Dear design office,

We set up and run aluminium casting cells at our customers' foundries, and we build the equipment ourselves. For the next cells we need a carousel for gravity die casting. One fixed robot ladles the metal and a second takes the castings out at the neighbouring stop. We expect to build two a year.

The first casting is a solid block of 260 x 50 x 195 mm, and we want 40 an hour. Later dies may take up to 25 kg of metal, feeder included. Dies run at 200 to 400 °C. Each pair needs 80 kN to shut and 55 kN to open, and the gripper needs 500 mm between the open faces. A step to the next stop may take 12 s, locking included, and the dies must stop within 1 mm for the robots.

The machine stands in a round pit, 6,040 mm across and 1,500 mm deep, and its deck must lie level with the hall floor. The pit floor carries 30 t. Nothing may rise more than 3.9 m above the hall floor. Our fixed roof duct fits over a round spigot of 780 mm on the carousel's axis. Fumes must be drawn off from the end of the pour until the dies open, also while the carousel moves, yet the robots need free access from above.

A trench in the pit brings 400 V three-phase (7 kW), water glycol at 120 bar, air at 6 bar and cooling water at 4 bar. If power fails, filled dies must stay shut. The drive must come out without lifting the table. The cell is fenced.

We are steel fabricators with a small machine shop. Nothing welded that is longer than about a metre can go on our mill afterwards.

Regards,
Head of equipment

# The design

**What the cell asks of the machine**

Forty castings an hour means one step every 90 s. The worst loads are at least 80 kN between the dies, the start and stop of the loaded table, and heat that moves every die face by tenths of a millimetre. Spilt metal must be expected everywhere on the pouring side.

**Decisions**

1. **Five stations.** Pour and take-out lie four steps apart, so a casting has 4 x 90 = 360 s. I estimate 5 to 6 minutes for the first block. Four stations would give only 270 s. Six don't fit: a station is 2,764 mm long over its guards, and at their inner edge, 2,220 mm from the axis, a sixth of the circle offers 2 x 2,220 x tan 30° = 2,563 mm. The stations stand 2,400 mm from the axis on a 6,000 mm deck.

2. **A slewing ring, not wheels on a rail.** A rail under the dies would be a 15 m circle to keep true, just where metal drops. A four-point ball bearing with a 2,000 mm race sits near the middle and leaves its bore free for hoses. Its welded seats are too large for the mill, so each ring is levelled on five fitted shims and the 5 mm gap is poured with steel-filled epoxy.

3. **Box-section table.** Ten radial beams of 200 x 400 x 12 in S355 carry the stations. Half a station is 13 kN, which reaches a beam on average 1.47 m beyond the ring's bolts: 19 kN m / 1.43 million mm³ = 13 MPa. Stiffness matters here, not strength.

4. **An 8 s turn.** Inertia is about 5 x 2,600 x 2.4² for the stations plus 38,000 for deck and frame, or 113,000 kg m². Reaching 18°/s in 4 s takes 113,000 x 0.0785 = 9 kN m. A 5.5 kW motor gives 36 N m x 480 x 0.87 = 15 kN m through a 54:1 reducer and an 18:160 gear pair. The pinion then passes 1.7 kN m, and 60 x 54 = 3.2 when the brake stops the table, against the reducer's 4.3. Centrifugal acceleration at the dies is 0.24 m/s², which tilts the liquid feeder by 1.4°, under 3 mm at its ends.

5. **A pin locks the table.** The brake alone won't do: the gear mesh's 0.8 mm of backlash becomes 1.7 mm at the dies. A parallel 60 mm pin enters one of five hardened bushes. Its play is 0.11 mm in the bush and, with its tilt, about 0.14 mm from the guide: 0.25 mm together, or 0.4 mm at the dies. Each socket is set on the raised pin, so the welded frame needn't be accurate.

6. **Two side dies over a fixed bottom die.** Each side die has a 100/56 x 300 cylinder: 7,854 mm² x 12 MPa = 94 kN shutting, 65 kN opening. The left one runs to its cylinder's end, which a fitted shim sets; the right one presses on it. Both heads pull on one bed. About the sole, its top plate takes 94 x 677 / 247 = 257 kN over 18,560 mm², or 14 MPa.

7. **Rods guide, ways carry.** A slide weighs about 0.3 t. On its four 50 mm rods alone it would sag 3,000 x 440³ / (3 x 206,000 x 1.23 million) = 0.34 mm, plus play, and spoil the joint on the bottom die. Two bronze shoes on legs therefore run on hardened ways, 140 mm below the bottom die's face and under gabled covers. Pressure is 1,500 N / (35 x 40) = 1.1 MPa.

8. **Dies that may grow.** Boards of mica, 20 mm thick, and water-cooled platens keep heat from the guides. Side dies hang on dowels in upright slots and can rise 3 mm. As they warm they ride up a 15° ramp and lie on the bottom die with their own weight. Dies are 42CrMo4, milled from tempered blocks, so no quench moves their holes.

9. **The casting stays below.** It stands 45 mm deep in the bottom die but only 25 mm in each side die. Four pins on a 63 mm cylinder (37 kN) then lift it 80 mm.

10. **A sliding hood over a fixed throat.** A fixed hood would block the robots. This one travels 480 mm on a rodless air cylinder and covers the feeder to 55 mm past the parting line. Throat, 270 mm square duct and collector turn with the table; only the 780 mm collar meets the roof duct.

11. **A rotary union.** With hoses alone the table would have to turn back 288° each lap, with liquid metal aboard. A five-passage union with a slip ring lets it run on. Two opening slides return 94 l/min, which is 5.5 m/s in a DN19 hose.

12. **Stopping starts nothing.** Pilot check valves keep the dies shut. A spring brake holds the table with 60 x 480 = 29 kN m. A stop cuts the motor's torque and the supply of every valve that moves something. Oil and air can be padlocked at each station.

**Making two a year**

- No tooling pays at this volume. Plate and sheet are laser- or flame-cut, then folded, rolled or welded; beams are sawn.
- Heads (330 x 520 x 380 mm) fit the mill and are bored after welding, so both guide plates line up.
- Beds don't fit it. Heads stand on shims and resin, ways and feet on fitted shims.
- Platens are milled C45. Pinion, index pin, index bushes and ways are case-hardened 16MnCr5, then ground, the pinion only in its bore.
- Bought: slewing ring, geared motor, cylinders, valves, union, guide bushes, hoses and thermocouples.

**Cables and hoses**

- Five supply hoses climb through the ring's bore outside a standpipe; the slip ring's lead runs inside it.
- From the union, hoses pass under the deck and rise through kerbed openings beneath each bed.
- Hoses at the dies are braided PTFE, hung on the side away from the pour in loops that follow the full stroke.

**Assembly and service**

1. Weld and anchor the base; level, bed and bolt the slewing ring; fit the index pin.
2. Level the table on the ring, pour its bed and bolt it from below.
3. Raise the geared motor with its pinion; it comes out the same way, 195 mm down and then outward.
4. Lay the deck; fit union, drum and cabinet.
5. Build each station aside, with its ways shimmed to the bottom die's face. Set it on shims faced to the measured gaps, bolt it and pot its dowels.
6. Erect tower and collector, then the ducts, whose last length is fitted on site.
7. Draw the slewing ring's bolts again after bedding in; the inner row is reached through a covered hole in the deck.

**Check against the brief**

- 40 castings an hour: to be tested; cooling time is an estimate with little in hand, so it has to be worked out before release.
- 25 kg: the structure carries it, as 1% of a station's 2.6 t. The first die pours about 13 kg; a heavier one will cool more slowly, to be tested.
- 80 and 55 kN: met, 94 and 65 kN at 120 bar.
- 500 mm between open dies: met, 594 mm between the faces and 574 mm past the right die's guide pins.
- 12 s a step: met by calculation, 8 s plus 0.6 s each way for the pin.
- 1 mm at the dies: not shown yet. Play takes about 0.4 mm, and each 10 K of warming moves the dies 2,400 x 0.000012 x 10 = 0.3 mm outward; the table's warming and the sockets' setting error have to be added.
- Pit: met, 20 mm gap all round, deck at 1,500 mm.
- 3.9 m: met, 3,442 mm. Collar: 780 mm.
- 30 t: open. About 27 t by estimate leaves only 3 t; the mass has to be summed from the parts list, with metal, fluids and people on the deck.
- 7 kW: to be tested. The worked load draws about 5 kW, but full drive torque at top speed would touch the limit, so the inverter's power must be capped.
- Dies shut without power, drive out from below: met.
- 200 to 400 °C: slots and ramps allow for the growth; the parting line's position when hot is to be tested, and put right by regrinding the left cylinder's shim or fitting a thicker one.
- Fumes: to be tested. The opening from throat to plenum, 450 x 99 mm, is the narrowest place that all the fumes pass, at about two thirds of the duct's area. Its pressure loss is still to be calculated, and the roof duct's suction asked of the buyer.
- Robot access from above: met, the drawn-back hood stands 420 mm from the parting line.

Open weak spots: 42CrMo4 dies will wear sooner than nitrided hot-work steel. The many fitted shims cost fitters' time. Dies and hoods close unguarded, so the fence is part of the safety; the buyer has yet to confirm that its gates and the pit hatch lie in the stop circuit.

design.py (build123d, millimetres) builds the pieces and their assembly, and ends with product, the parts list, where each made piece names the folder of its shop programs. Its other words: bodies: what moves as one, the first standing still; joins: how the copies of a body hold; joints: a tree, each at 0 in the pose drawn; stops: copies that meet at the end of a range; couples: gears, screws, belts and cables; cables: drawn only; order: each copy with the way it comes from, and how far; show: about six seconds of the product at work; stands: false if it is held, hung or bolted down; mounted: what a wall, door or bench holds; yearly: how many are made in a year; spec: the ratings, loads, sizes and flows of such a product; drives: what moves each axis; tools: tool points with their payload; unit: two parts of one bought reducer or screw. Part 1 of 6:

FILE: design.py
"""Five-station carousel for gravity die casting of aluminium, with its fume ducts and collector."""

import math
from collections import namedtuple
from functools import cache

from build123d import *


# ---------------------------------------------------------------- sizes: layout
COUNT = 5  # stations
STEP = 360 / COUNT
BAY = STEP / 2  # angle from one radial beam to the next
DECK_R = 3000
DECK_T = 20
STATION_R = 2400  # table axis to a station's centre line
EDGE_BREAK = (0.2, 0.5)  # every cut edge is deburred and broken so much before painting: sheet is brushed, plate and sawn ends are dressed with a flap disc

# ---------------------------------------------------------------- sizes: base and table drive in the pit
BASE_T = 40
BASE_RADII = (780, 1300)
ANCHOR_R, ANCHOR_HOLE = 1220, 50  # M30 anchors under plate washers
ANCHOR_ANGLES = [(k + 0.5) * BAY / 2 for k in (0, 1, 2, 3, 6, 7, 8, 9)]  # in each half, clear of the gussets and the service panel
SHELL_R, SHELL_T = 900, 20
SEAT_Z, SEAT_T = 880, 40  # underside and thickness of the bearing seat
SEAT_RADII = (800, 995)
MANHOLE = (32, 100, 500)  # angle, sill, head
GUSSET_T, GUSSET_HEAD = 20, (985, 160)  # radius and height of the head that stands under the raceway
GUSSET_ANGLES = [k * BAY for k in range(2 * COUNT) if k % COUNT]  # the two brackets take the other places
BRIDGE_Z, BRIDGE_T, BRIDGE_W = (600, 850), 20, 400  # two bridges hold the standpipe upright against the union's drag
PIPE_D, PIPE_WALL = 220, 8
PIPE_TOP = 1840
UNION_FLANGE_D, UNION_FLANGE_T, UNION_BOLT_R = 340, 20, 148
UNION_FOOT_T, CABLE_HOLE = 40, 60  # the union is fed through its foot, from outside the standpipe; only its cable runs inside
SUPPLY_HOSE_D, SUPPLY_HOSE_BEND, SUPPLY_HOSE_HOLE = 29.3, 240, 50  # EN 853 2SN, DN19
HOSE_NUT, HOSE_FERRULE, ADAPTOR_L, ADAPTOR_THREAD_L = (32, 23), (35.7, 43), 34, 14  # G3/4 swivel ends with a 60 degree cone, ISO 8434-6
HOSE_END_BORE, HOSE_ELBOW = 15, (22, 35, 96)  # a swept 90 degree end with a long drop: its tube, its bend, and from the nut's rim to the hose's axis
INDEX_HOSE_D, INDEX_HOSE_BEND = 15, 110  # EN 853 2SN, DN6
BRACKET_T, BRACKET_W = 30, 700
BRACKET_RIB_Y = 315
PANEL_X, PANEL_T, PANEL_W, PANEL_H = 1140, 12, 640, 620
PANEL_SLOT = (200, 590, 110)  # height of its middle, length, width
RESIN_T, LEVELLING_D = 5, 40  # what stands on a welded seat is levelled on fitted shims, and the gap is poured full of resin
SHIM_TAPE = 1  # round each shim, so that the resin shrinks without cracking
RING_Z, RING_H, RING_STEP = SEAT_Z + SEAT_T + RESIN_T, 100, 10  # slewing ring
RACE_R, RING_BORE_R = 1000, 900
RING_BOLTS, INNER_BOLT_R, OUTER_BOLT_R = 50, 940, 1055
MODULE, RING_TEETH, PINION_TEETH, BACKLASH = 14, 160, 18, 0.4
PINION_R = MODULE * (RING_TEETH + PINION_TEETH) / 2  # table axis to pinion axis
PINION_W, PINION_BORE, ROOT_FILLET = 90, 70, 7.5
PINION_HUB_D, PINION_SINK, PINION_FILLET = 130, (106, 33), 2  # the cap and its bolt lie in the counterbore
KEY_W, KEYWAY_TO, KEYWAY_R = 20, 39.9, 0.6  # DIN 6885 on a 70 shaft
PINION_CAP_D, PINION_CAP_T = 100, 12
LOCK_WASHER = (21.4, 30.7, 3.4)  # wedge-lock pair M20
REDUCER_RATIO, REDUCER_SHAFT_L = 54, 140
REDUCER_FLANGE_D, REDUCER_FLANGE_T, REDUCER_SPIGOT, REDUCER_BOLT_R = 450, 22, 350, 200  # IEC 60072 flange FF400
GEAR_GUARD_W, GEAR_GUARD_CORNER, GEAR_GUARD_WING, GEAR_GUARD_GAP = 190, 80, 300, 6  # its widths count from its middle
GEAR_GUARD_FOOT, GEAR_GUARD_BOLT_X = (140, 44, 5), 45
B5_D, B5_SPIGOT, B5_BOLT_R = 300, 230, 132.5  # IEC 60072 flange FF265, between motor and reducer
MOTOR_AT = (350, 0, -250)  # motor flange, from the reducer's flange
MOTOR_SHAFT_D, MOTOR_SHAFT_L, MOTOR_FLANGE_T = 38, 80, 14
INDEX_R, INDEX_STROKE, INDEX_BORE = 1520, 60, 50
PIN_D, PIN_TIP_D, PIN_NOSE, PIN_L, PIN_PLAY = 60, 50, 20, 145, 0.06  # the nose only leads in: the shank locks the table, whatever a socket's height
GUIDE_D, GUIDE_L, GUIDE_FLANGE_D, GUIDE_FLANGE_T, GUIDE_SPIGOT_L = 130, 155, 200, 20, 50
GUIDE_BOLT_R, INDEX_CYLINDER_BOLT_R = 83, 48
SOCKET_D, SOCKET_H, SOCKET_BORE, SOCKET_SHIM_T = 110, 65, 50, 5
SOCKET_FLANGE_D, SOCKET_FLANGE_T, SOCKET_BOLT_R = 190, 20, 76
SOCKET_HOLE, CLAMP_WASHER = 17.5, (13, 35, 5)  # wide holes for M12: each socket is set on the raised pin, then clamped
SOCKET_LUG, SOCKET_LUG_DROP, SET_BOLT_L = (60, 130, 20), 40, 50  # two set bolts, one on each side of its beam, keep it there
INDEX_BUSH_D, INDEX_BUSH_L, INDEX_BUSH_BORE, INDEX_BUSH_LEAD = 80, 55, 60.1, (1, 3)  # pressing closes the bore by 0.05
PRESS = 0.09  # interference of pressed bushes
DOWEL_L, LONG_DOWEL_L, PARALLEL_DOWEL_DEPTH = 60, 80, 25
DOWEL_GRIP = 0.03  # the hole that keeps a dowel is reamed so much under
PULL_DOWEL_D, PULL_DOWEL_L, DOWEL_POCKET_D = 25, 70, 36  # between weldments a dowel is tight in the upper one only, and is potted in the lower after alignment

# ---------------------------------------------------------------- sizes: table
TABLE_SEAT_Z = RING_Z + RING_STEP + RING_H + RESIN_T
TABLE_SEAT_RADII = (1000, 1160)
BEAM_Z = TABLE_SEAT_Z + SEAT_T
BEAM = (200, 400, 12)  # box section: width, height, wall
BEAM_SPAN = (650, 2975)
RING_BEAM, RING_BEAM_R = (150, 300, 10), 1080
CROSS_BEAM, CROSS_BEAM_R = (160, 200, 8), 2720
HUB_RADII, HUB_T = (400, 780), 30
RIM_H, RIM_T = BEAM[1], 10
DECK = BEAM_Z + BEAM[1] + DECK_T  # deck above the pit floor
DISC_RADII = (300, 995)
SEAM = 2  # between deck plates
SEAM_STRIP = (45, 5)  # under the round seam, so that nothing drops on the slewing ring's seal
ACCESS_AT, ACCESS_D, ACCESS_COVER, ACCESS_BOLT_Y = 180, 64, (90, 150, 5), 55  # each inner bolt of the slewing ring passes under this hole
DECK_SCREW_R, DECK_SCREW_OFF = (1150, 1850, 2870), 45
PAD, PAD_R, FOOT_SHIM_T = (200, 140, 50), 10, 10
FOOT_X, FOOT_Y, FOOT_BOLT_PITCH, FOOT_HOLE = 700, 320, 130, 26
HOSE_WAY_X, HOSE_WAY = 400, (140, 300)  # openings under each bed
HOSE_WAY_R, KERB = 30, 25  # a kerb round each keeps spilt metal from the hoses and the pit
DRUM_R, DRUM_T, DRUM_H = 330, 6, 410
DRUM_FOOT_RADII, DRUM_LID_RADII, DRUM_RING_T = (300, 380), (270, 340), 10
DRUM_BOLT_R = 358
FORK_T, FORK_LUG = 12, 30
UNION_FLAT, UNION_Z, UNION_H = 110, 410, 490  # apothem, foot above the deck, height
UNION_PORTS = [(x, 500 + 80 * k) for k, x in enumerate((-60, -30, -5, 30, 60))]  # across, height: water return, air, oil, tank, water
UNION_OIL_PORTS, UNION_PORT_L = UNION_PORTS[2:4], 10  # their studs are short, so that a driver passes them to the foot's bolts
SLIP_RING_D, SLIP_RING_H = 260, 450
CABINET_AT = 3 * BAY  # azimuth
CABINET_X, CABINET_DEPTH, CABINET_W, CABINET_H, CABINET_T = 860, 210, 300, 1490, 3
CABINET_LIP, PLINTH_T = 30, 8
GASKET_T, DOOR_GAP, DOOR_SCREW_PITCH = 5, 3.5, 200  # the door squeezes its foam gasket to this gap
CABINET_WAY = (910, 80, 240)  # radius, width, length of the deck's opening under it
FEED_GLAND_Y, SUPPLY_GLAND_Y = [36 * k - 90 for k in range(COUNT)], 100
FEED_GLAND_X = [CABINET_WAY[0] + x for x in (-18, 18)]  # rows of the logic feeds and of the valve feeds
STANDOFF_D, STANDOFF_L, CLINCH_SHANK = 7.1, 8, 8.7  # self-clinching M5 standoff and M6 nut
TAG_T, TAG_L, SPRING_WASHER = 1.7, 18.25, (5.1, 8.8, 1.6)  # earth terminal M5
SQUARE, SQUARE_T, SQUARE_TOP, SQUARE_TOP_T = 500, 40, 470, 20
SQUARE_AT, SQUARE_TURN = (-590, -660), 57
SEAT_RING_D, SEAT_BOSS_D = 270, 210
WASHER_M16 = (17, 30, 3)

# ---------------------------------------------------------------- sizes: tower, collector and ducts (heights from the deck)
POST, POST_R, POST_AT = (70, 70, 4), 780, BAY / 2
POST_SPAN = (100, 1740)
SLEEVE, SLEEVE_TOP = (80, 80, 4), 180  # a post slides in it until the tower is level, and is then wedged into one corner and welded
SLEEVE_PLAY = (SLEEVE[0] - POST[0]) / 2 - SLEEVE[2]
POST_FOOT_D, POST_FOOT_T, POST_BOLT_R = 150, 12, 60
TOP_BEAM = (80, 80, 5)
BRACE, BRACE_RUN, BRACE_OFF = (40, 40, 3), 300, 12
DUCT_AT = 28  # azimuth of a duct from its station
DUCT, SHEET, BEND_R = 270, 3, 4
LEG_W, LEG_RADII = 290, (615, 865)
LEG_FOOT_T, LEG_KNEE_Z, LEG_BEND_R, LEG_LEAN = 8, 2300, 500, 45
LEG_Z = POST_SPAN[1] + TOP_BEAM[1] + LEG_FOOT_T
HUB_R, HUB_WALL, HUB_SPAN = 330, 4, (2770, 3350)
HUB_WINDOW = (48, 2840, 3130)  # angle, sill, head
COLLAR_FLANGE_R, COLLAR_FLANGE_T, COLLAR_BOLT_R, COLLAR_BOLTS = 455, 12, 425, 24
COLLAR_R, COLLAR_H = 390, 80
TOWER_RING_RADII, TOWER_RING_T, BAND = (810, 890), 8, (6, 60)
TOWER_RING_Z = (LEG_Z + BAND[1], 2257)
DUCT_TOP, DUCT_LOW, DUCT_FALL = 2180, 1240, 55  # top face at the tower and at the station, slope
DUCT_KNEE = 1175  # radius at which the top face starts to fall
DUCT_JOINTS = (971, 640, 1040, 1965)  # first and last: radius; the two between: down the slope
FLANGE, FLANGE_BOLTS, FLANGE_T, TAPPED_FLANGE_T = 320, 147, 6, 8  # bedded in heat-proof mastic; the last length is fitted on site
FLANGE_CLAMP_Y = 115  # and is clamped as well as bolted

# ---------------------------------------------------------------- sizes: station (x along the bed, y inward, heights from the deck)
HALF_W, WALL = 260, 25
INNER = HALF_W - WALL
SOLE_Z = PAD[2] + FOOT_SHIM_T - DECK_T
BED_Z = SOLE_Z + WALL
BED_END, BED_GAP, BED_NOTCH = 920, 520, (610, 370)
SOLE_W, SOLE_END, SOLE_EAR = 290, 800, (600, 390)
BED_TOP, THICK, BED_TOP_W = 320, 40, 280
HEAD_Z, HEEL_Z, BULKHEAD_T = 540, 100, 20
PEDESTAL_TOP = HEAD_Z - RESIN_T
BED_HOLE_Z, BED_HOLES = 180, ((0, 64), (-330, 46), (330, 46))
BED_POCKET, BED_HOLE_SCREWS = (135, 50, 160), (70, 55)
PEDESTAL_SLOTS = ((770, 465, 80, 32), (780, 215, 165, 26))
COCK_X = 455  # water cocks on the inner side, grease blocks on the outer
LEDGE_PIPE = (287, 95)  # y and z of the pipes along both sides of the bed
RIB_X, RIB = 590, 20
MANIFOLD, MANIFOLD_L, MANIFOLD_AT = 70, 350, (565, 490)
MANIFOLD_FEED_X, MANIFOLD_PORT_X = 140, [185 + 45 * k for k in range(4)]  # underneath: feed; platens, then right, bottom and left die
GALLERY_L, HOSE_TAIL_L, FEED_TAIL_L, CHECK_VALVE_L = 220, 36, 36, 56
FERRULE_D, FERRULE_L = 14, 20  # the dies' hoses are braided PTFE, swaged on at both ends
HEAD_SPAN, HEAD_TOP = (570, 900), 920
HEAD_BOLT_X, HEAD_BOLT_Y, HEAD_HOLE = (660, 810), 185, 26
AXIS_Z, PLATE_H = 730, 300
ROD_D, ROD_L, ROD_GRID, ROD_PLAY, ROD_LEAD = 50, 700, (115, 90), 0.3, (0.45, 3)  # 0.2 of the play is left in a pressed bush: the cooled platen takes half of it
BUSH_D, BUSH_L, BUSH_FLANGE = 65, 50, (78, 8)
BUSH_POCKET, BUSH_POCKET_R, BUSH_POCKET_DEPTH = 90, 10, 12
LINTEL_BOLT_Y = 190
PLATEN_X, PLATEN_W, PLATEN_T, RECESS = 390, 480, 80, 10
PLATEN_SINK = (33, 22)  # counterbore for M20
SINK_M10, SPIGOT_PLAY, RAM_FLOAT = (18, 11), 0.03, 1  # the piston rod finds its own place in its recess before it is screwed tight
SHOE, SHOE_BOLT_PITCH, SHOE_SCREW_L = (40, 90, 20), 20, 150  # two bronze shoes on legs carry each platen and its die on hardened ways
WIPER_T, WIPER_BOLT_PITCH = 6, 20
WAY, WAY_X, WAY_Y, WAY_TOP = (370, 60, 30), 332, 200, 450  # they lie lower than the hot dies, under covers
WAY_TRACK, WAY_BOLT_PITCH, WAY_BOLT_Y = 35, 100, 16  # the shoe runs along the inner side, clear of the screws
WAY_SHIM_T, GREASE_D = 3, 4
WAY_ARCH = (250, 50, 25)  # flash is raked out through it
WAY_COVER_LAP, WAY_COVER_RISE, WAY_COVER_SKIRT = 11, 28, 65  # its eave beyond the track and above it, and its hem below it
RAM_D, RAM_BORE, RAM_STROKE = 56, 100, 300  # ISO 6020-2 cylinder
RAM_SPARE = 5.5  # the right cylinder's stroke runs so far past the centre line; a shim takes that from the left one
DIE_GROWTH, DIE_SETBACK = 0.5, 0.6  # the left die's face grows so much at 300 C, and bed, head and rod give so much when the right die presses on it
DIE_LEAD = DIE_SETBACK - DIE_GROWTH  # so, cold and free, it stops so far past the centre line
RAM_SHIM_T = RAM_SPARE - DIE_LEAD
RAM_PILOT, RAM_NOSE = (106, 22), (72, 32)  # ME5: RD f8 by F, and B by VE
RAM_BOLTS, RAM_HEAD, RAM_CAP, RAM_PISTON = (48.5, 81), 55, 50, 45
DIE_W, DIE_H, DIE_T = 460, 280, 130  # the dies and all in them
INSULATION_T, DIE_BOARD_H = 20, 270  # boards between the dies and the machine; a side die's board passes clear over the bottom die
DIE_TRAVEL = PLATEN_X - INSULATION_T - DIE_T
DIE_BOLT_X, DIE_BOLT_Y, DIE_DOWEL_Y = 203, (-90, 35), 90
SHOULDER_D, SHOULDER_L, SHOULDER_HEAD, SHOULDER_THREAD = 20, 100, (30, 14), (-4.8, -22)  # ISO 7379, M16
DIE_END_PLAY, DIE_SCREW_PLAY = 0.8, 5  # the side dies' screws are tight on the platen, and leave the dies free to grow and to rise
DIE_SCREW_HOLE, DIE_SCREW_SINK = SHOULDER_D + DIE_SCREW_PLAY, SHOULDER_HEAD[0] + DIE_SCREW_PLAY
DIE_SINK = DIE_T + INSULATION_T - SHOULDER_L + DIE_END_PLAY
DOWEL_SLOT, DIE_DOWEL_DEPTH, BOTTOM_DOWEL_DEPTH = (16.06, 19), 33, 39  # the dies grow along their dowels' slots
DIE_PIN_Y, DIE_PIN_OUT, DIE_PIN_HOLE = -30, 20, (16.5, 25)  # two pins of the right die enter the left one
DIE_RAMP = (8, 15)  # width and angle of the bottom die's upper edges, up which the side dies ride
DRAFT, CAVITY_FILLET = 2, 3
CASTING = (260, 50, 150)  # length, width, height in the side dies; with its foot its modulus is 19
CAVITY_R = 22
RISER, RISER_LAP = (220, 38), 10  # the feeder's length and its depth in each die: modulus 23, so it freezes last
SPRUE_X, SPRUE_D, SPRUE_TAPER = 165, 20, 4  # each half is so much shallower at its foot
GATE = ((120, 176), (-130, -50), 12)  # well and slot gate, which slow the metal to under 0.5 m/s
BASIN = (72, 80, 40)  # width, its floor above the slide axis, depth
BOTTOM_DIE_L, BOTTOM_DIE_Z, BOTTOM_CAVITY = 280, 470, 45
BOTTOM_SCREW_L, BOTTOM_SCREW_HOLE, BOTTOM_SINK, PARALLEL_BORE_L = 240, 18.5, (27, 20), 95  # 215 of each screw is free to follow the hot die's 0.75
BOTTOM_DIE_H = AXIS_Z - DIE_H / 2 - BOTTOM_DIE_Z
PARALLEL_W, PARALLEL_Y, BOTTOM_BOLT_X, BOTTOM_DOWEL_X = 60, 190, 100, 60
EJECTOR, EJECTOR_Z, EJECTOR_STROKE = (200, 280, 20), 345, 80  # the ejector
EJECTOR_PIN_D, EJECTOR_PIN_HEAD, EJECTOR_PINS, EJECTOR_BOLTS = 12, (18, 7), (12, 95), (75, 115)  # the raised pins clear the right die at the end of its stroke
EJECTOR_RAM_D, EJECTOR_RAM_BOLTS, EJECTOR_RAM_BODY = 36, 58, 90
EJECTOR_FLANGE, EJECTOR_FLANGE_SINK = (145, 145, 20), 12.5
EJECTOR_RECESS, RETAINER_BORE = (EJECTOR_RAM_D + 0.2, 2), 25
GUARD_SPAN, GUARD_Z, GUARD_T, GUARD_CORNER = (950, 1382), (555, 915), 2, 82
GUARD_TABS, GUARD_BOLT_X = (35, 50), 880  # the upper bolt lies under the hood's sill
MESH_PITCH, MESH_HOLE, MESH_FRAME = 24, 20, 26
TOP_PLATE_SPAN, TOP_PLATE_W, TOP_PLATE_T = (560, 1060), 228, 20
COVER_SPAN, COVER_T, COVER_BOLT_X = (690, 920), 5, (730, 850)
COVER_LINE = ((-232, HEAD_TOP), (-272, HEAD_TOP), (-352, 775), (-388, 650))
COVER_SLOT = (70, 36, 55)  # length, width, up from the lower edge
HOOD_SPAN, HOOD_Z, HOOD_W, HOOD_STROKE = (420, 1000), (900, 1130), 303, 480
TUBE, TUBE_WALL, SKIN_T, SKIN_END = 35, 3, 2, 930
HOOD_RIB_Y, HOOD_TIE_X, HOOD_LUG = 110, 745, (60, 8, 16)  # lifting lug: length, thickness, hole
HOOD_BAND, HOOD_BAND_Z = (55, 4), 1035  # flat bars between the uprights
CARRIAGE_L, CARRIAGE_BOLT_X, HOOD_SHIM_T = 160, (1000, 1110), 3
RAIL_END, RAIL_Y, RAIL_Z, RAIL_CAP = 1170, (270, 325), (825, 880), 35
RAIL_SPAN = (RAIL_END - HOOD_STROKE - CARRIAGE_L - 2 * RAIL_CAP, RAIL_END)  # its front cap lies under the hood's sill
RAIL_BOLT_X, RAIL_BOLT_Z = (600, 715, 830), 808
SILL_WALL, NUT_BAR = 4, (12, 18)  # a tapped bar inside each sill
THROAT_W, THROAT_TOP, THROAT_FLOOR_T = 255, 1085, 8
THROAT_X = SKIN_END - HOOD_STROKE - 25  # its roof and walls still lap the skin of the hood at full stroke
PLENUM_X, PLENUM_INLET, PLENUM_END, PLENUM_TOP, PLENUM_KNEE, PLENUM_CORNER = 1010, 320, -258, 1110, 70, 80
VALVE_X, BOX_X = 740, -740  # valve block and junction box in the pedestals
BOX = (120, 300, 240)
BOARD, BOARD_T, BOARD_HOLES = (120, 80), 2, (55, 35)

PITCH = {3: 0.5, 4: 0.7, 5: 0.8, 6: 1, 8: 1.25, 10: 1.5, 12: 1.75, 16: 2, 20: 2.5, 24: 3}
TAP_DRILL = {3: 2.5, 4: 3.3, 5: 4.2, 6: 5, 8: 6.8, 10: 8.5, 12: 10.2, 16: 14, 20: 17.5, 24: 21}
CLEAR = {3: 3.2, 4: 4.5, 5: 5.5, 6: 6.6, 8: 9, 10: 11, 12: 13.5, 16: 17.5, 20: 22, 24: 25}
HEX_HEAD = {6: (10, 4), 8: (13, 5.3), 10: (16, 6.4), 12: (18, 7.5), 16: (24, 10), 20: (30, 12.5), 24: (36, 15)}
CAP_HEAD = {3: (5.5, 2.5), 4: (7, 3), 5: (8.5, 4), 6: (10, 5), 8: (13, 6), 10: (16, 8), 12: (18, 10), 16: (24, 14), 20: (30, 17)}
NUT_M16 = (24, 14.8)
G1_4, G1_2, G3_4 = (13.157, 1.337), (20.955, 1.814), (26.441, 1.814)  # ISO 228 pipe threads: diameter, pitch; made up with sealant
GLAND_PITCH = 1.5  # EN 60423
GLANDS = {20: (24, 24, 7, 10), 25: (29, 27, 8, 16)}  # across flats, height, length of thread, cable
SINK_D = 27  # countersink for ISO 10642 M12
ON, UNDER = (Align.CENTER, Align.CENTER, Align.MIN), (Align.CENTER, Align.CENTER, Align.MAX)
UP, DOWN = (0, 0, 1), (0, 0, -1)
CUT = Mode.SUBTRACT


# ---------------------------------------------------------------- drawing aids
def sin(a):
    return math.sin(math.radians(a))


def cos(a):
    return math.cos(math.radians(a))


def tan(a):
    return math.tan(math.radians(a))


def polar(r, a):
    return (r * cos(a), r * sin(a))


def circle_of(r, count, start=0, sweep=360):
    return [polar(r, start + k * sweep / count) for k in range(count)]


def corners(x, y):
    return [(i * x, j * y) for i in (-1, 1) for j in (-1, 1)]


def level(points, z):
    return [(x, y, z) for x, y in points]


def facing(at, way):
    """A place whose z axis points that way."""
    return Plane(origin=at, z_dir=way).location


def block(xs, ys, zs, mode=Mode.ADD):
    with Locations(tuple(sum(pair) / 2 for pair in (xs, ys, zs))):
        Box(*(abs(b - a) for a, b in (xs, ys, zs)), mode=mode)


def stud(d, at, way, length, mode=Mode.ADD):
    with Locations(facing(at, way)):
        Cylinder(d / 2, length, align=ON, mode=mode)


def outline(points):
    """A polygon; a third number rounds that corner."""
    with BuildSketch() as shape:
        Polygon(*(p[:2] for p in points), align=None)
        for x, y, radius in (p for p in points if len(p) == 3):
            fillet(shape.vertices().sort_by_distance((x, y, 0))[0], radius)
    return shape.sketch


def turn_at(points, k):
    """Degrees by which a line through the points turns to the left at its point k."""
    a, b = (Vector(*points[j + 1][:2]) - Vector(*points[j][:2]) for j in (k - 1, k))
    return math.degrees(math.atan2(a.cross(b).Z, a.dot(b)))


def beside(points, gap):
    """The line that runs to the left of the points."""
    ways = [(Vector(*b[:2]) - Vector(*a[:2])).normalized() for a, b in zip(points, points[1:])]
    lefts = [Vector(-w.Y, w.X) for w in (ways[0], *ways, ways[-1])]
    return [tuple(Vector(*p[:2]) + (a + b) * (gap / (1 + a.dot(b))))[:2] for p, a, b in zip(points, lefts, lefts[1:])]


def bent(points, t=SHEET, r=BEND_R):
    """The points with the radii of a sheet that lies to their left."""
    return [points[0], *((*points[k], r + t * (turn_at(points, k) > 0)) for k in range(1, len(points) - 1)), points[-1]]


def strip(points, t=SHEET, r=BEND_R):
    """The section of a folded sheet that lies to the left of the points."""
    return outline(bent(points, t, r) + bent(beside(points, t)[::-1], t, r))


def box_section(w, h, wall):
    with BuildSketch() as shape:
        RectangleRounded(w, h, 2 * wall)
        RectangleRounded(w - 2 * wall, h - 2 * wall, wall, mode=CUT)
    return shape.sketch


def annulus(radii, start=0, sweep=360):
    with BuildSketch() as shape:
        Circle(radii[1])
        Circle(radii[0], mode=CUT)
        if sweep < 360:
            Polygon((0, 0), *(polar(2 * radii[1], start + k * sweep / 4) for k in range(5)), align=None, mode=Mode.INTERSECT)
    return shape.sketch


def turned(profile, mode=Mode.ADD, start=0, sweep=360):
    """Revolves an outline of (radius, height) about z."""
    revolve(Plane.XZ.rotated((0, 0, start)) * outline(profile), Axis.Z, sweep, mode=mode)


def rolled(r, t, heights, mode=Mode.ADD, start=0, sweep=360):
    turned([(r - t, heights[0]), (r, heights[0]), (r, heights[1]), (r - t, heights[1])], mode, start, sweep)


Sawn = namedtuple("Sawn", "section span start end", defaults=((0, 0), (0, 0)))  # along x; an end is (mitre, bevel)


def saw(bar):
    spare = 2 * max(bar.section)
    extrude(Plane.YZ.offset(bar.span[0] - spare) * box_section(*bar.section), bar.span[1] - bar.span[0] + 2 * spare, dir=(1, 0, 0))
    for x, (mitre, bevel), keep in zip(bar.span, (bar.start, bar.end), (Keep.TOP, Keep.BOTTOM)):
        split(bisect_by=Plane((x, 0, 0), z_dir=(1, -tan(mitre), -tan(bevel))), keep=keep)


Drilled = namedtuple("Drilled", "kind d at along depth blind fine", defaults=(None,))  # kind: drill, sink, tap or ream; fine: a pitch


def holes(kind, d, mouths, depth, along=DOWN, blind=False):
    return [Drilled(kind, d, Vector(m), Vector(along), depth, blind) for m in mouths]


def ports(thread, mouths, depth, along=DOWN):
    """Holes with a pipe thread or a fine one."""
    return [hole._replace(fine=thread[1]) for hole in holes("tap", thread[0], mouths, depth, along)]


def pitch_of(hole):
    return hole.fine or PITCH[hole.d]


def galleries(seats, depths):
    """The drilled passages that go on behind tapped ports."""
    return [Drilled("drill", core_of(port)[0], port.at, port.along, depth, True) for port, depth in zip(seats, depths)]


def core_of(hole):
    """Diameter of the drill, and how deep its full diameter goes."""
    if hole.kind == "tap":
        return math.floor(4 * (hole.d - hole.fine)) / 4 if hole.fine else TAP_DRILL[hole.d], hole.depth + 2 * pitch_of(hole)
    return (round(hole.d) - 0.5, hole.depth + 0.5) if hole.kind == "ream" else (hole.d, hole.depth)


def drill(*lists):
    for hole in (h for some in lists for h in some):
        r, (core, deep) = hole.d / 2, core_of(hole)
        mouth = [(SINK_D / 2, 0), (r, SINK_D / 2 - r)] if hole.kind == "sink" else [(r, 0)]
        floor = [(core / 2, hole.depth)] * (core < hole.d) + [(core / 2, deep)] * (deep > hole.depth) + [(0, deep + core / 2 / tan(59))]
        profile = [(0, 0), *mouth, (r, hole.depth), *(floor if hole.blind else [(0, hole.depth)])]
        with Locations(facing(hole.at, hole.along)):
            add(hole_shape(tuple(profile)), mode=CUT)


@cache
def hole_shape(profile):
    return Solid.revolve(Face(Wire.make_polygon([(r, 0, z) for r, z in profile])), 360, Axis.Z)


def tooth_flank(teeth, radius):
    """Half the angle that an involute tooth takes at that radius."""
    pitch_r = MODULE * teeth / 2
    involute = lambda a: math.tan(a) - a
    pressure = math.acos(min(1, pitch_r * cos(20) / radius))
    return math.degrees((math.pi * MODULE / 2 - BACKLASH) / (2 * pitch_r) + involute(math.radians(20)) - involute(pressure))


def gear(teeth, start, arcs):
    """A spur gear's outline; each flank is drawn in so many arcs."""
    pitch_r = MODULE * teeth / 2
    root, tip = pitch_r - 1.25 * MODULE, pitch_r + MODULE
    foot = max(root, pitch_r * cos(20))
    radii = [foot + (tip - foot) * (k / (2 * arcs)) ** 1.5 for k in range(2 * arcs + 1)]
    edges = []
    for middle in (start + k * 360 / teeth for k in range(teeth)):
        for side in (-1, 1):
            flank = [polar(r, middle + side * tooth_flank(teeth, r)) for r in radii]
            edges += [Edge.make_three_point_arc(*flank[k : k + 3]) for k in range(0, 2 * arcs, 2)]
            if foot > root:
                edges.append(Edge.make_line(flank[0], polar(root, middle + side * tooth_flank(teeth, foot))))
        land, gap = tooth_flank(teeth, tip), 180 / teeth - tooth_flank(teeth, foot)
        edges.append(Edge.make_three_point_arc(*(polar(tip, middle + k * land) for k in (-1, 0, 1))))
        edges.append(Edge.make_three_point_arc(*(polar(root, middle + 180 / teeth + k * gap) for k in (-1, 0, 1))))
    return Face(Wire(edges))


# ---------------------------------------------------------------- standard parts
@cache
def make_hex_bolt(d, length):
    flats, high = HEX_HEAD[d]
    with BuildPart() as bolt:
        with BuildSketch():
            RegularPolygon(flats / 2, 6, major_radius=False)
        extrude(amount=high)
        Cylinder(d / 2, length, align=UNDER)
    return bolt.part


@cache
def make_cap_screw(d, length):
    head, key = CAP_HEAD[d]
    with BuildPart() as screw:
        Cylinder(head / 2, d, align=ON)
        Cylinder(d / 2, length, align=UNDER)
        with BuildSketch(Plane.XY.offset(d)):
            RegularPolygon(key / 2, 6, major_radius=False)
        extrude(amount=-0.55 * d, mode=CUT)
    return screw.part


@cache
def make_sunk_screw(length):
    with BuildPart() as screw:
        turned([(0, 0), (13.44, 0), (6, -7.44), (6, -length), (0, -length)])
        with BuildSketch():
            RegularPolygon(4, 6, major_radius=False)
        extrude(amount=-4.5, mode=CUT)
    return screw.part


@cache
def make_dowel(d, length):
    with BuildPart() as dowel:
        Cylinder(d / 2, length, align=ON)
        chamfer(dowel.edges().filter_by(GeomType.CIRCLE), d / 10)
    return dowel.part


PULL_THREAD = holes("tap", 16, [(0, 0, PULL_DOWEL_L)], 24, blind=True)


@cache
def make_pull_dowel():  # ISO 8735
    with BuildPart() as dowel:
        add(make_dowel(PULL_DOWEL_D, PULL_DOWEL_L))
        drill(PULL_THREAD)
    return dowel.part


@cache
def make_shoulder_screw():
    r, (head, high), (neck, tip) = SHOULDER_D / 2, SHOULDER_HEAD, SHOULDER_THREAD
    with BuildPart() as screw:
        turned([(0, tip), (8, tip), (8, neck), (6.6, neck), (6.6, 0), (r, 0), (r, SHOULDER_L), (head / 2, SHOULDER_L), (head / 2, SHOULDER_L + high), (0, SHOULDER_L + high)])
        with BuildSketch(Plane.XY.offset(SHOULDER_L + high)):
            RegularPolygon(5, 6, major_radius=False)
        extrude(amount=-8.8, mode=CUT)
    return screw.part


@cache
def make_nut():
    with BuildPart() as nut:
        hexagon(*NUT_M16)
        Hole(8)
    return nut.part


@cache
def make_washer(sizes):
    bore, d, t = sizes
    with BuildPart() as washer:
        extrude(annulus((bore / 2, d / 2)), t)
    return washer.part


@cache
def make_standoff():
    with BuildPart() as standoff:
        extrude(annulus((2.5, STANDOFF_D / 2)), STANDOFF_L)
    return standoff.part


@cache
def make_clinch_nut():  # clinched like the standoff
    with BuildPart() as nut:
        turned([(3, -0.9), (CLINCH_SHANK / 2, -0.9), (CLINCH_SHANK / 2, 0), (5.5, 0), (5.5, 4), (3, 4)])
    return nut.part


@cache
def make_earth_tag():
    with BuildPart() as tag:
        Cylinder(4.75, TAG_T, align=ON)
        block((0, TAG_L - 6), (-2.5, 2.5), (0, TAG_T))
        stud(5.5, (TAG_L - 8, 0, 2.75), (1, 0, 0), 8)  # crimp barrel
        Hole(2.65, TAG_T)
    return tag.part


def hexagon(flats, high):
    with BuildSketch() as section:
        RegularPolygon(flats / 2, 6, major_radius=False)
    extrude(section.sketch, high)


@cache
def make_gland(d):
    flats, high, thread, cable = GLANDS[d]
    with BuildPart() as gland:
        hexagon(flats, 0.64 * high)
        turned([(0, -thread), (d / 2, -thread), (d / 2, 0), (0.48 * flats, 0), (0.48 * flats, high, 3), (0, high)])
        Hole(cable / 2)
    return gland.part


def adaptors(places):
    """Hose adaptors that point down from these points."""
    for x, y, z in places:
        with BuildSketch(Plane.XY.offset(z)) as section:
            with Locations((x, y)):
                RegularPolygon(HOSE_NUT[0] / 2, 6, major_radius=False)
        extrude(section.sketch, -ADAPTOR_L)
        stud(G3_4[0], (x, y, z), DOWN, ADAPTOR_L + ADAPTOR_THREAD_L)


HOSE_END_GRIP = ADAPTOR_THREAD_L - 2  # the cone seats before the nut meets the adaptor's hexagon
HOSE_END_L = HOSE_NUT[1] + HOSE_FERRULE[1]
HOSE_ELBOW_L = HOSE_ELBOW[1] + 10 + HOSE_FERRULE[1]


@cache
def make_hose_end():
    with BuildPart() as end:
        hexagon(*HOSE_NUT)
        stud(HOSE_FERRULE[0], (0, 0, HOSE_NUT[1]), UP, HOSE_FERRULE[1])
        stud(G3_4[0], (0, 0, 0), UP, HOSE_END_GRIP, CUT)
        Hole(HOSE_END_BORE / 2)
    return end.part


@cache
def make_hose_elbow():
    (tube, bend, reach), (ferrule, grip) = HOSE_ELBOW, HOSE_FERRULE
    with BuildPart() as elbow:
        with BuildLine() as middle:
            FilletPolyline((0, 0, 0), (0, 0, reach), (HOSE_ELBOW_L, 0, reach), radius=bend)
        hexagon(*HOSE_NUT)
        stud(ferrule, (HOSE_ELBOW_L, 0, reach), (-1, 0, 0), grip)
        for d, mode in ((tube, Mode.ADD), (HOSE_END_BORE, CUT)):
            with BuildSketch() as section:
                Circle(d / 2)
            sweep(section.sketch, middle.line, mode=mode)
        stud(G3_4[0], (0, 0, 0), UP, HOSE_END_GRIP, CUT)
    return elbow.part


def eared_case(length, width, high, ear_t, screw):
    """The case of a bought unit that stands on z = 0, with a screw ear at each end."""
    block((-length / 2, length / 2), (-width / 2, width / 2), (0, high))
    block((-length / 2 - 4 * screw, length / 2 + 4 * screw), (-2 * screw, 2 * screw), (0, ear_t))
    drill(holes("drill", CLEAR[screw], level(ears(length, screw), ear_t), ear_t))


def ears(length, screw, at=(0, 0)):
    return [(at[0] + side * (length / 2 + 2 * screw), at[1]) for side in (-1, 1)]


# ---------------------------------------------------------------- base
BASE_RING_HOLES = holes("drill", ANCHOR_HOLE, level([polar(ANCHOR_R, a) for a in ANCHOR_ANGLES], BASE_T), BASE_T)
BASE_SEAT_HOLES = holes("tap", 24, level(circle_of(INNER_BOLT_R, RING_BOLTS), SEAT_T), SEAT_T)
PIPE_FLANGE_HOLES = holes("tap", 12, level(circle_of(UNION_BOLT_R, COUNT, -90), UNION_FLANGE_T), UNION_FLANGE_T)
UNION_INLETS = circle_of(UNION_BOLT_R, COUNT, 90)  # between its bolts
B5_BOLTS = circle_of(B5_BOLT_R, 4, 45)
REDUCER_BOLTS = circle_of(REDUCER_BOLT_R, 8, 22.5)
REDUCER_SEAT = holes("tap", 16, [(PINION_R + x, y, 0) for x, y in REDUCER_BOLTS], BRACKET_T, UP)
GEAR_GUARD_FOOT_Y = GEAR_GUARD_W + GEAR_GUARD_FOOT[1] / 2
GEAR_GUARD_SEAT = holes("tap", 8, [(PINION_R + x, y, BRACKET_T) for x, y in corners(GEAR_GUARD_BOLT_X, GEAR_GUARD_FOOT_Y)], BRACKET_T)
GUIDE_BOLTS = circle_of(GUIDE_BOLT_R, 4, 45)
HOME_SWITCH_AT = (INDEX_R, 170)
INDEX_GUIDE_SEAT = holes("tap", 12, [(INDEX_R + x, y, BRACKET_T) for x, y in GUIDE_BOLTS], BRACKET_T)
HOME_SWITCH_SEAT = holes("tap", 6, level(ears(40, 6, HOME_SWITCH_AT), BRACKET_T), BRACKET_T)
INLET_BOX_AT, PORT_BLOCK_AT, INDEX_VALVE_AT, PIT_STOP_AT = (-165, 420), (150, 360), (150, 530), (-75, 580)  # on the service panel
INLET_BOX, PORT_BLOCK, INDEX_VALVE, PIT_STOP = (220, 200, 110), (230, 130, 50), (200, 60, 130), (68, 68, 53)
COUPLINGS = [(35 * k - 70, 30 if k % 2 else -30) for k in range(COUNT)]  # in two rows, with room for a spanner
INLET_GLAND_X = range(-93, 94, 31)
PANEL_HOLES = holes("tap", 8, level(ears(INLET_BOX[0], 8, INLET_BOX_AT) + ears(PORT_BLOCK[0], 8, PORT_BLOCK_AT) + ears(INDEX_VALVE[0], 8, INDEX_VALVE_AT), PANEL_T), PANEL_T)
PANEL_EARTH = holes("tap", 5, [(-190, 580, PANEL_T)], PANEL_T)
PIT_STOP_SEAT = holes("tap", 4, level(ears(PIT_STOP[0], 4, PIT_STOP_AT), PANEL_T), PANEL_T)
PANEL_GREASE_SEAT = ports(G1_2, [(-270, 570, PANEL_T)], PANEL_T)


@cache
def make_base_ring():
    with BuildPart() as ring:
        extrude(annulus(BASE_RADII, 0, 180), BASE_T)
        drill(BASE_RING_HOLES)
    return ring.part


@cache
def make_base_shell():
    angle, sill, head = MANHOLE
    with BuildPart() as shell:
        rolled(SHELL_R, SHELL_T, (0, SEAT_Z - BASE_T), sweep=180)
        rolled(SHELL_R + 1, SHELL_T + 2, (sill, head), CUT, 90 - angle / 2, angle)
    return shell.part


@cache
def make_base_gusset():
    toe, (head, high) = BASE_RADII[1] - 20, GUSSET_HEAD
    with BuildPart() as gusset:
        extrude(outline([(SHELL_R, BASE_T + 20), (SHELL_R + 20, BASE_T), (toe, BASE_T), (toe, BASE_T + 40), (head, SEAT_Z - high), (head, SEAT_Z), (SHELL_R + 20, SEAT_Z), (SHELL_R, SEAT_Z - 20)]), GUSSET_T / 2, both=True)
    return gusset.part


@cache
def make_base_seat():
    with BuildPart() as seat:
        extrude(annulus(SEAT_RADII), SEAT_T)
        drill(BASE_SEAT_HOLES)
    return seat.part


@cache
def make_bridge():
    with BuildPart() as bridge:
        with BuildSketch():
            Circle(SHELL_R - SHELL_T)
            Rectangle(2 * SHELL_R, BRIDGE_W, mode=Mode.INTERSECT)
            Circle(CABLE_HOLE / 2, mode=CUT)
            with Locations(Rot(0, 0, BAY)):
                with Locations(*UNION_INLETS):
                    Circle(SUPPLY_HOSE_HOLE / 2, mode=CUT)
        extrude(amount=BRIDGE_T)
    return bridge.part


PIPE_L, SHORT_PIPE_L = PIPE_TOP - BRIDGE_Z[1] - BRIDGE_T, BRIDGE_Z[1] - BRIDGE_Z[0] - BRIDGE_T


@cache
def make_standpipe():
    with BuildPart() as pipe:
        extrude(annulus((PIPE_D / 2 - PIPE_WALL, PIPE_D / 2)), PIPE_L)
    return pipe.part


@cache
def make_short_pipe():
    with BuildPart() as pipe:
        extrude(annulus((PIPE_D / 2 - PIPE_WALL, PIPE_D / 2)), SHORT_PIPE_L)
    return pipe.part


@cache
def make_pipe_flange():
    with BuildPart() as flange:
        with BuildSketch():
            add(annulus((CABLE_HOLE / 2, UNION_FLANGE_D / 2)))
            for inlet in UNION_INLETS:  # a notch for each adaptor
                SlotCenterPoint(Vector(inlet) * 1.2, inlet, SUPPLY_HOSE_HOLE, mode=CUT)
        extrude(amount=UNION_FLANGE_T)
        drill(PIPE_FLANGE_HOLES)
    return flange.part


def bracket_outline(reach, at, bore):
    half = BRACKET_W / 2
    with BuildSketch() as shape:
        add(outline([(SEAT_RADII[0], -half), (reach, -half, 60), (reach, half, 60), (SEAT_RADII[0], half)]))
        Circle(SHELL_R, mode=CUT)
        with Locations(*(polar(OUTER_BOLT_R, k * 360 / RING_BOLTS) for k in range(-2, 3))):
            Circle(35, mode=CUT)  # a socket reaches the ring's bolts through these
        with Locations((at, 0)):
            Circle(bore / 2, mode=CUT)
    return shape.sketch


@cache
def make_drive_bracket():
    with BuildPart() as bracket:
        extrude(bracket_outline(PINION_R + 240, PINION_R, REDUCER_SPIGOT + 4), BRACKET_T)  # the pinion passes it; the reducer shifts in it to set the backlash
        drill(REDUCER_SEAT, GEAR_GUARD_SEAT)
    return bracket.part


@cache
def make_index_bracket():
    with BuildPart() as bracket:
        extrude(bracket_outline(INDEX_R + 130, INDEX_R, GUIDE_D + 4), BRACKET_T)
        drill(INDEX_GUIDE_SEAT, HOME_SWITCH_SEAT)
    return bracket.part


@cache
def make_bracket_rib():
    root, top, toe = math.sqrt(SHELL_R**2 - BRACKET_RIB_Y**2), SEAT_Z - BRACKET_T, PINION_R + 130
    with BuildPart() as rib:
        extrude(outline([(root, top - 460), (root + 50, top - 460), (toe, top - 40), (toe, top), (root + 20, top), (root, top - 20)]), GUSSET_T / 2, both=True)
    return rib.part


@cache
def make_service_panel():
    height, length, width = PANEL_SLOT
    with BuildPart() as panel:
        with BuildSketch():
            add(outline([(-PANEL_W / 2, 0), (PANEL_W / 2, 0), (PANEL_W / 2, PANEL_H, 30), (-PANEL_W / 2, PANEL_H, 30)]))
            with Locations((0, height)):
                RectangleRounded(length, width, 25, mode=CUT)
            with Locations(PORT_BLOCK_AT):
                with Locations(*COUPLINGS):
                    Circle(SUPPLY_HOSE_HOLE / 2, mode=CUT)
        extrude(amount=PANEL_T)
        drill(PANEL_HOLES, PANEL_EARTH, PIT_STOP_SEAT, PANEL_GREASE_SEAT)
    return panel.part


@cache
def make_inlet_box():
    length, width, high = INLET_BOX
    with BuildPart() as box:
        eared_case(length, width, high - 12, 5, 8)
        block((-length / 2 - 3, length / 2 + 3), (-width / 2 - 3, width / 2 + 3), (high - 12, high))  # lid
        for x in INLET_GLAND_X:
            stud(26, (x, -width / 2, 55), (0, -1, 0), 20)  # glands
        stud(16, (PIT_STOP_AT[0] - INLET_BOX_AT[0], width / 2, 25), (0, 1, 0), 10)  # and one for the stop button
        for x, d in ((-55, 70), (45, 45)):
            stud(d, (x, 0, high), UP, 35)  # keyed sockets for power and control
    return box.part


@cache
def make_port_block():
    length, width, high = PORT_BLOCK
    with BuildPart() as couplings:
        eared_case(length, width, high, 10, 8)
        for x, y in COUPLINGS:
            stud(36, (x, y, high), UP, 25)  # G1 water, G3/4 oil and G1/2 air couplings
            stud(20, (x, y, high + 25), DOWN, 25, CUT)
        adaptors(level(COUPLINGS, 0))
    return couplings.part


@cache
def make_index_valve():
    length, width, high = INDEX_VALVE
    with BuildPart() as valve:
        eared_case(length, width, 35, 10, 8)  # subplate
        block((-35, 35), (-23, 23), (35, high))  # check valves, throttles and the 4/3 valve
        stud(45, (-95, 0, high - 25), (1, 0, 0), 190)  # coils
    return valve.part


@cache
def make_pit_stop():
    high = PIT_STOP[2]
    with BuildPart() as station:
        eared_case(*PIT_STOP, 4, 4)
        turned([(0, high), (14.75, high), (14.75, high + 11), (9, high + 11), (9, high + 20), (20, high + 20), (20, high + 39, 9), (0, high + 39)])
    return station.part


# ---------------------------------------------------------------- slewing ring and drive
RACE_Z, BALL_D = (RING_H + RING_STEP) / 2, 35
OUTER_BOLTS = circle_of(OUTER_BOLT_R, RING_BOLTS)
LOWER_RESIN, UPPER_RESIN = ((RING_BORE_R, SEAT_RADII[1]), INNER_BOLT_R), ((RACE_R + 2, MODULE * (RING_TEETH / 2 - 1.5)), OUTER_BOLT_R)
MOTOR_SEAT = holes("tap", 12, [(MOTOR_AT[0], y, MOTOR_AT[2] + z) for y, z in B5_BOLTS], 20, (-1, 0, 0))
PINION_HUB_L = RING_Z + RING_STEP - SEAT_Z + BRACKET_T  # from the shaft's shoulder, level with the reducer's flange, to the teeth
PINION_L = PINION_HUB_L + PINION_W

PINION_BORE_L = PINION_L - PINION_SINK[1]
SHAFT_END = holes("tap", 20, [(0, 0, REDUCER_SHAFT_L)], 42)  # DIN 332 D


@cache
def make_slewing_ring_inner():
    with BuildPart() as ring:
        extrude(annulus((RING_BORE_R, RACE_R - 2)), RING_H)
        with Locations((0, 0, RING_H)):
            with PolarLocations(INNER_BOLT_R, RING_BOLTS):
                Hole(13)
        turned([(RACE_R - BALL_D / 2 - 0.2, RACE_Z), (RACE_R, RACE_Z - BALL_D / 2 - 0.2), (RACE_R, RACE_Z + BALL_D / 2 + 0.2)], CUT)  # raceway
    return ring.part


@cache
def make_slewing_ring_outer():
    with BuildPart() as ring:
        with BuildSketch(Plane.XY.offset(RING_STEP)):
            add(gear(RING_TEETH, 180 / RING_TEETH, 1))
            Circle(RACE_R + 2, mode=CUT)
            with Locations(*OUTER_BOLTS):
                Circle(13, mode=CUT)
        extrude(amount=RING_H)
        turned([(RACE_R - BALL_D / 2, RACE_Z), (RACE_R + 3, RACE_Z - BALL_D / 2 - 3), (RACE_R + 3, RACE_Z + BALL_D / 2 + 3)])  # the row of balls
    return ring.part


def levelling_places(bolt_r):
    return circle_of(bolt_r, COUNT, 180 / RING_BOLTS)


@cache
def make_ring_resin(radii, bolt_r):
    with BuildPart() as layer:
        with BuildSketch():
            add(annulus(radii))
            with PolarLocations(bolt_r, RING_BOLTS):
                Circle(13, mode=CUT)
            with Locations(*levelling_places(bolt_r)):
                Circle(LEVELLING_D / 2 + SHIM_TAPE, mode=CUT)
        extrude(amount=RESIN_T)
    return layer.part


@cache
def make_levelling_shim():  # each is ground to the height measured at its place, and stuck down there with a dab of resin
    with BuildPart() as shim:
        Cylinder(LEVELLING_D / 2, RESIN_T, align=ON)
    return shim.part


def reducer_shafts(play, mode):
    """The output shaft with its bevel wheel, as a plain body."""
    foot, low, high = (MOTOR_AT[2] + z for z in (-80 - play, 50 - play, 110 + play))
    turned([(0, foot), (45 + play, foot), (45 + play, low), (110 + play, low), (110 + play, high), (45 + play, high), (45 + play, 0), (0, 0)], mode)


def reducer_input(play, mode):
    stud(60 + 2 * play, (45.5 - play, 0, MOTOR_AT[2]), (1, 0, 0), MOTOR_AT[0] - 52 + 12 * play, mode)
    stud(90 + 2 * play, (170 - play, 0, MOTOR_AT[2]), (1, 0, 0), 40 + 2 * play, mode)


@cache
def make_reducer_case():
    x, _, z = MOTOR_AT
    spigot, rim, t = REDUCER_SPIGOT / 2, REDUCER_FLANGE_D / 2, REDUCER_FLANGE_T
    with BuildPart() as case:
        block((-150, 160), (-135, 135), (z - 160, z + 160))
        fillet(case.edges().filter_by(Axis.Y), 30)
        block((150, 240), (-58, 58), (z - 110, z + 110))  # input stage
        turned([(0, -6), (spigot - 10, -6), (spigot - 10, 5), (spigot, 5), (spigot, 0), (rim, 0), (rim, -t), (115, -t), (115, z + 150), (0, z + 150)])
        stud(200, (230, 0, z), (1, 0, 0), x - 240)  # motor adaptor
        stud(B5_D, (x, 0, z), (-1, 0, 0), 20)
        stud(B5_SPIGOT, (x, 0, z), (-1, 0, 0), 5, CUT)
        stud(150, (0, 0, z - 160), DOWN, 12)  # bearing cover
        reducer_shafts(0.2, CUT)
        reducer_input(0.2, CUT)
        drill(holes("drill", CLEAR[16], level(REDUCER_BOLTS, 0), t), MOTOR_SEAT)
    return case.part


@cache
def make_reducer_output():
    with BuildPart() as shaft:
        reducer_shafts(0, Mode.ADD)
        stud(PINION_BORE, (0, 0, 0), UP, REDUCER_SHAFT_L)
        chamfer(shaft.edges().group_by(Axis.Z)[-1], 1.5)
        block((0, KEYWAY_TO - 0.4), (-KEY_W / 2, KEY_W / 2), (7.5, REDUCER_SHAFT_L - 7.5))  # key 20 x 12 x 125
        chamfer(shaft.edges().filter_by(Axis.Z).filter_by(lambda edge: abs(edge.center().X - KEYWAY_TO) < 1), 0.8)
        drill(SHAFT_END)
    return shaft.part


@cache
def make_reducer_input():
    x, _, z = MOTOR_AT
    with BuildPart() as sleeve:
        reducer_input(0, Mode.ADD)
        stud(MOTOR_SHAFT_D, (x, 0, z), (-1, 0, 0), MOTOR_SHAFT_L + 2, CUT)
        block((x - MOTOR_SHAFT_L - 2, x), (-22.3, 0), (z - 5, z + 5), CUT)  # keyway
    return sleeve.part


MOTOR_D, MOTOR_FINS, MOTOR_BRAKE, MOTOR_END = 258, (-63, -290), (-305, -371), -430


@cache
def make_motor_housing():
    front, back = MOTOR_FINS
    with BuildPart() as housing:
        with BuildSketch(Plane.XY.offset(front)):
            Circle(0.44 * MOTOR_D)
            with PolarLocations(0.45 * MOTOR_D, 24):
                Rectangle(0.1 * MOTOR_D, 5)
        extrude(amount=back - front)
        turned([(0, 4), (B5_SPIGOT / 2, 4), (B5_SPIGOT / 2, 0), (B5_D / 2, 0), (B5_D / 2, -MOTOR_FLANGE_T), (105, -MOTOR_FLANGE_T), (105, front), (0, front)])
        stud(220, (0, 0, back), DOWN, back - MOTOR_BRAKE[0])  # rear shield
        block((-60, 60), (100, 188), (-200, -80))  # terminal box
        stud(125, (0, 0, front - 15), DOWN, front - back - 30, CUT)  # stator bore
        stud(MOTOR_SHAFT_D + 0.2, (0, 0, 4), DOWN, 400, CUT)
        drill(holes("drill", 15, level(B5_BOLTS, 0), MOTOR_FLANGE_T))
    return housing.part


@cache
def make_motor_rotor():
    front, back = MOTOR_FINS
    with BuildPart() as rotor:
        stud(MOTOR_SHAFT_D, (0, 0, MOTOR_SHAFT_L), DOWN, MOTOR_SHAFT_L - MOTOR_END + 20)
        chamfer(rotor.edges().group_by(Axis.Z)[-1], 1.5)
        block((-5, 5), (0, 22), (6, MOTOR_SHAFT_L - 5))  # key
        stud(124, (0, 0, front - 15.2), DOWN, front - back - 30.4)
        stud(130, (0, 0, MOTOR_BRAKE[0] - 0.3), DOWN, 12)  # brake disc
        with Locations((0, 0, MOTOR_BRAKE[1] - 26)):
            with PolarLocations(58, 7):
                Box(90, 3, 36)  # fan
    return rotor.part


@cache
def make_motor_brake():
    front, back = MOTOR_BRAKE
    with BuildPart() as brake:
        turned([(67, front), (82.5, front), (82.5, back), (22, back), (22, front - 12.6), (67, front - 12.6)])
    return brake.part


@cache
def make_motor_cowl():
    with BuildPart() as cowl:
        turned([(110, MOTOR_FINS[1]), (MOTOR_D / 2, MOTOR_FINS[1]), (MOTOR_D / 2, MOTOR_END, 14), (22, MOTOR_END), (22, MOTOR_END + 2), (MOTOR_D / 2 - 2, MOTOR_END + 2, 12), (MOTOR_D / 2 - 2, MOTOR_FINS[1] - 2), (110, MOTOR_FINS[1] - 2)])
        with Locations((0, 0, MOTOR_END)):
            with PolarLocations(80, 12):
                Box(56, 22, 6, mode=CUT)  # air grille
    return cowl.part


@cache
def make_motor_encoder():
    with BuildPart() as encoder:
        stud(76, (0, 0, MOTOR_END), DOWN, 55)
        stud(MOTOR_SHAFT_D + 0.2, (0, 0, MOTOR_END), DOWN, 22, CUT)
        stud(20, (0, 30, MOTOR_END - 38), (0, 1, 0), 25)  # M23 socket
    return encoder.part


@cache
def make_pinion():
    r, hub, sink = PINION_BORE / 2, PINION_HUB_D / 2, PINION_SINK[0] / 2
    with BuildPart() as pinion:
        with BuildSketch(Plane.XY.offset(PINION_HUB_L)) as teeth:
            add(gear(PINION_TEETH, 0, 3))
            fillet(teeth.vertices().filter_by(lambda v: math.hypot(v.X, v.Y) < MODULE * (PINION_TEETH / 2 - 1.2)), ROOT_FILLET)
        extrude(amount=PINION_W)
        turned([(0, 0), (hub - 1, 0), (hub, 1), (hub, PINION_HUB_L, PINION_FILLET), (hub + 10, PINION_HUB_L), (hub + 10, PINION_L), (0, PINION_L)])
        turned([(0, 0), (r + 1, 0), (r, 1), (r, PINION_BORE_L), (sink, PINION_BORE_L, PINION_FILLET), (sink, PINION_L), (0, PINION_L)], CUT)
        with BuildSketch():
            with Locations((KEYWAY_TO / 2, 0)):
                RectangleRounded(KEYWAY_TO, KEY_W, KEYWAY_R)
        extrude(amount=PINION_BORE_L, mode=CUT)
    return pinion.part


@cache
def make_pinion_cap():
    with BuildPart() as cap:
        extrude(annulus((CLEAR[20] / 2, PINION_CAP_D / 2)), PINION_CAP_T)
    return cap.part


GEAR_TIP_R = MODULE * (RING_TEETH / 2 + 1)
GEAR_GUARD_H = RING_Z + RING_STEP + PINION_W + 4 - SEAT_Z  # from the bracket to its roof
GEAR_GUARD_ROOT = GEAR_TIP_R + GEAR_GUARD_GAP + 2 * SHEET  # its wings follow the ring's teeth at this radius
GEAR_GUARD_SIDE = [(math.sqrt(GEAR_GUARD_ROOT**2 - y**2), -y) for y in (GEAR_GUARD_WING, GEAR_GUARD_W)]
GEAR_GUARD_SIDE += [(PINION_R + GEAR_GUARD_W - GEAR_GUARD_CORNER, -GEAR_GUARD_W), (PINION_R + GEAR_GUARD_W, GEAR_GUARD_CORNER - GEAR_GUARD_W)]
GEAR_GUARD_LINE = GEAR_GUARD_SIDE + [(x, -y) for x, y in GEAR_GUARD_SIDE[::-1]]


@cache
def make_gear_guard_wall():
    with BuildPart() as wall:
        extrude(strip(GEAR_GUARD_LINE), GEAR_GUARD_H)
    return wall.part


@cache
def make_gear_guard_roof():
    with BuildPart() as roof:
        with BuildSketch():
            add(outline(bent(GEAR_GUARD_LINE[1:-1])))
            Circle(TABLE_SEAT_RADII[1] + GEAR_GUARD_GAP, mode=CUT)
        extrude(amount=SHEET)
    return roof.part


@cache
def make_gear_guard_foot():
    length, width, t = GEAR_GUARD_FOOT
    with BuildPart() as foot:
        Box(length, width, t, align=ON)
        with GridLocations(2 * GEAR_GUARD_BOLT_X, 0, 2, 1):
            Hole(CLEAR[8] / 2)
    return foot.part


@cache
def make_gear_sill():
    """Shuts the way to the pinion from under the ring."""
    x, y = GEAR_GUARD_SIDE[1]
    side = [(x - GEAR_GUARD_GAP, y + SHEET), (PINION_R - MODULE * (PINION_TEETH / 2 + 1) - 9, -100)]
    with BuildPart() as sill:
        extrude(strip(side + [(x, -y) for x, y in side[::-1]]), RING_Z + RING_STEP - GEAR_GUARD_GAP - SEAT_Z)
    return sill.part


# ---------------------------------------------------------------- index unit
INDEX_CYLINDER_BOLTS = circle_of(INDEX_CYLINDER_BOLT_R, 4, 45)
GUIDE_FLANGE_HOLES = holes("drill", CLEAR[12], level(GUIDE_BOLTS, GUIDE_SPIGOT_L + GUIDE_FLANGE_T), GUIDE_FLANGE_T)
INDEX_CYLINDER_SEAT = holes("tap", 10, level(INDEX_CYLINDER_BOLTS, 0), 20, UP, blind=True)
PIN_THREAD = holes("tap", 16, [(0, 0, 0)], 28, UP, blind=True)
SOCKET_BOLTS = circle_of(SOCKET_BOLT_R, 4, 45)
SOCKET_HOLES = holes("drill", SOCKET_HOLE, level(SOCKET_BOLTS, SOCKET_H), SOCKET_FLANGE_T)
SOCKET_Z = BEAM_Z - SOCKET_SHIM_T - SOCKET_H
SET_BOLT_SEAT = holes("tap", 16, [(0, -SOCKET_SHIM_T - SOCKET_FLANGE_T / 2, SOCKET_LUG[2])], SOCKET_LUG[2])
INDEX_ROD_OUT, INDEX_PILOT = 20, 5  # the rod's shoulder and the cylinder's pilot, above its flange
PIN_BAR_HOLE = holes("drill", 10, [(PIN_D / 2, 0, 48)], PIN_D, (-1, 0, 0))  # for a tommy bar, against a spanner on the rod's flats
NIPPLE_THREAD = (8, 1)  # DIN 71412 A
NIPPLE_SEAT = ports(NIPPLE_THREAD, [(GUIDE_D / 2, 0, 115)], 8, (-1, 0, 0))
NIPPLE_DEPTH = (GUIDE_D - PIN_D) / 2 + 2
GUIDE_VENT = holes("drill", 8, [(GUIDE_D / 2, 0, INDEX_PILOT + 5)], NIPPLE_DEPTH, (-1, 0, 0))  # lets air and spent grease out of the room under the pin
INDEX_PORTS, INDEX_PORT_OUT, INDEX_SWITCH = (-35, -112), 50, (-55, 29, -75)
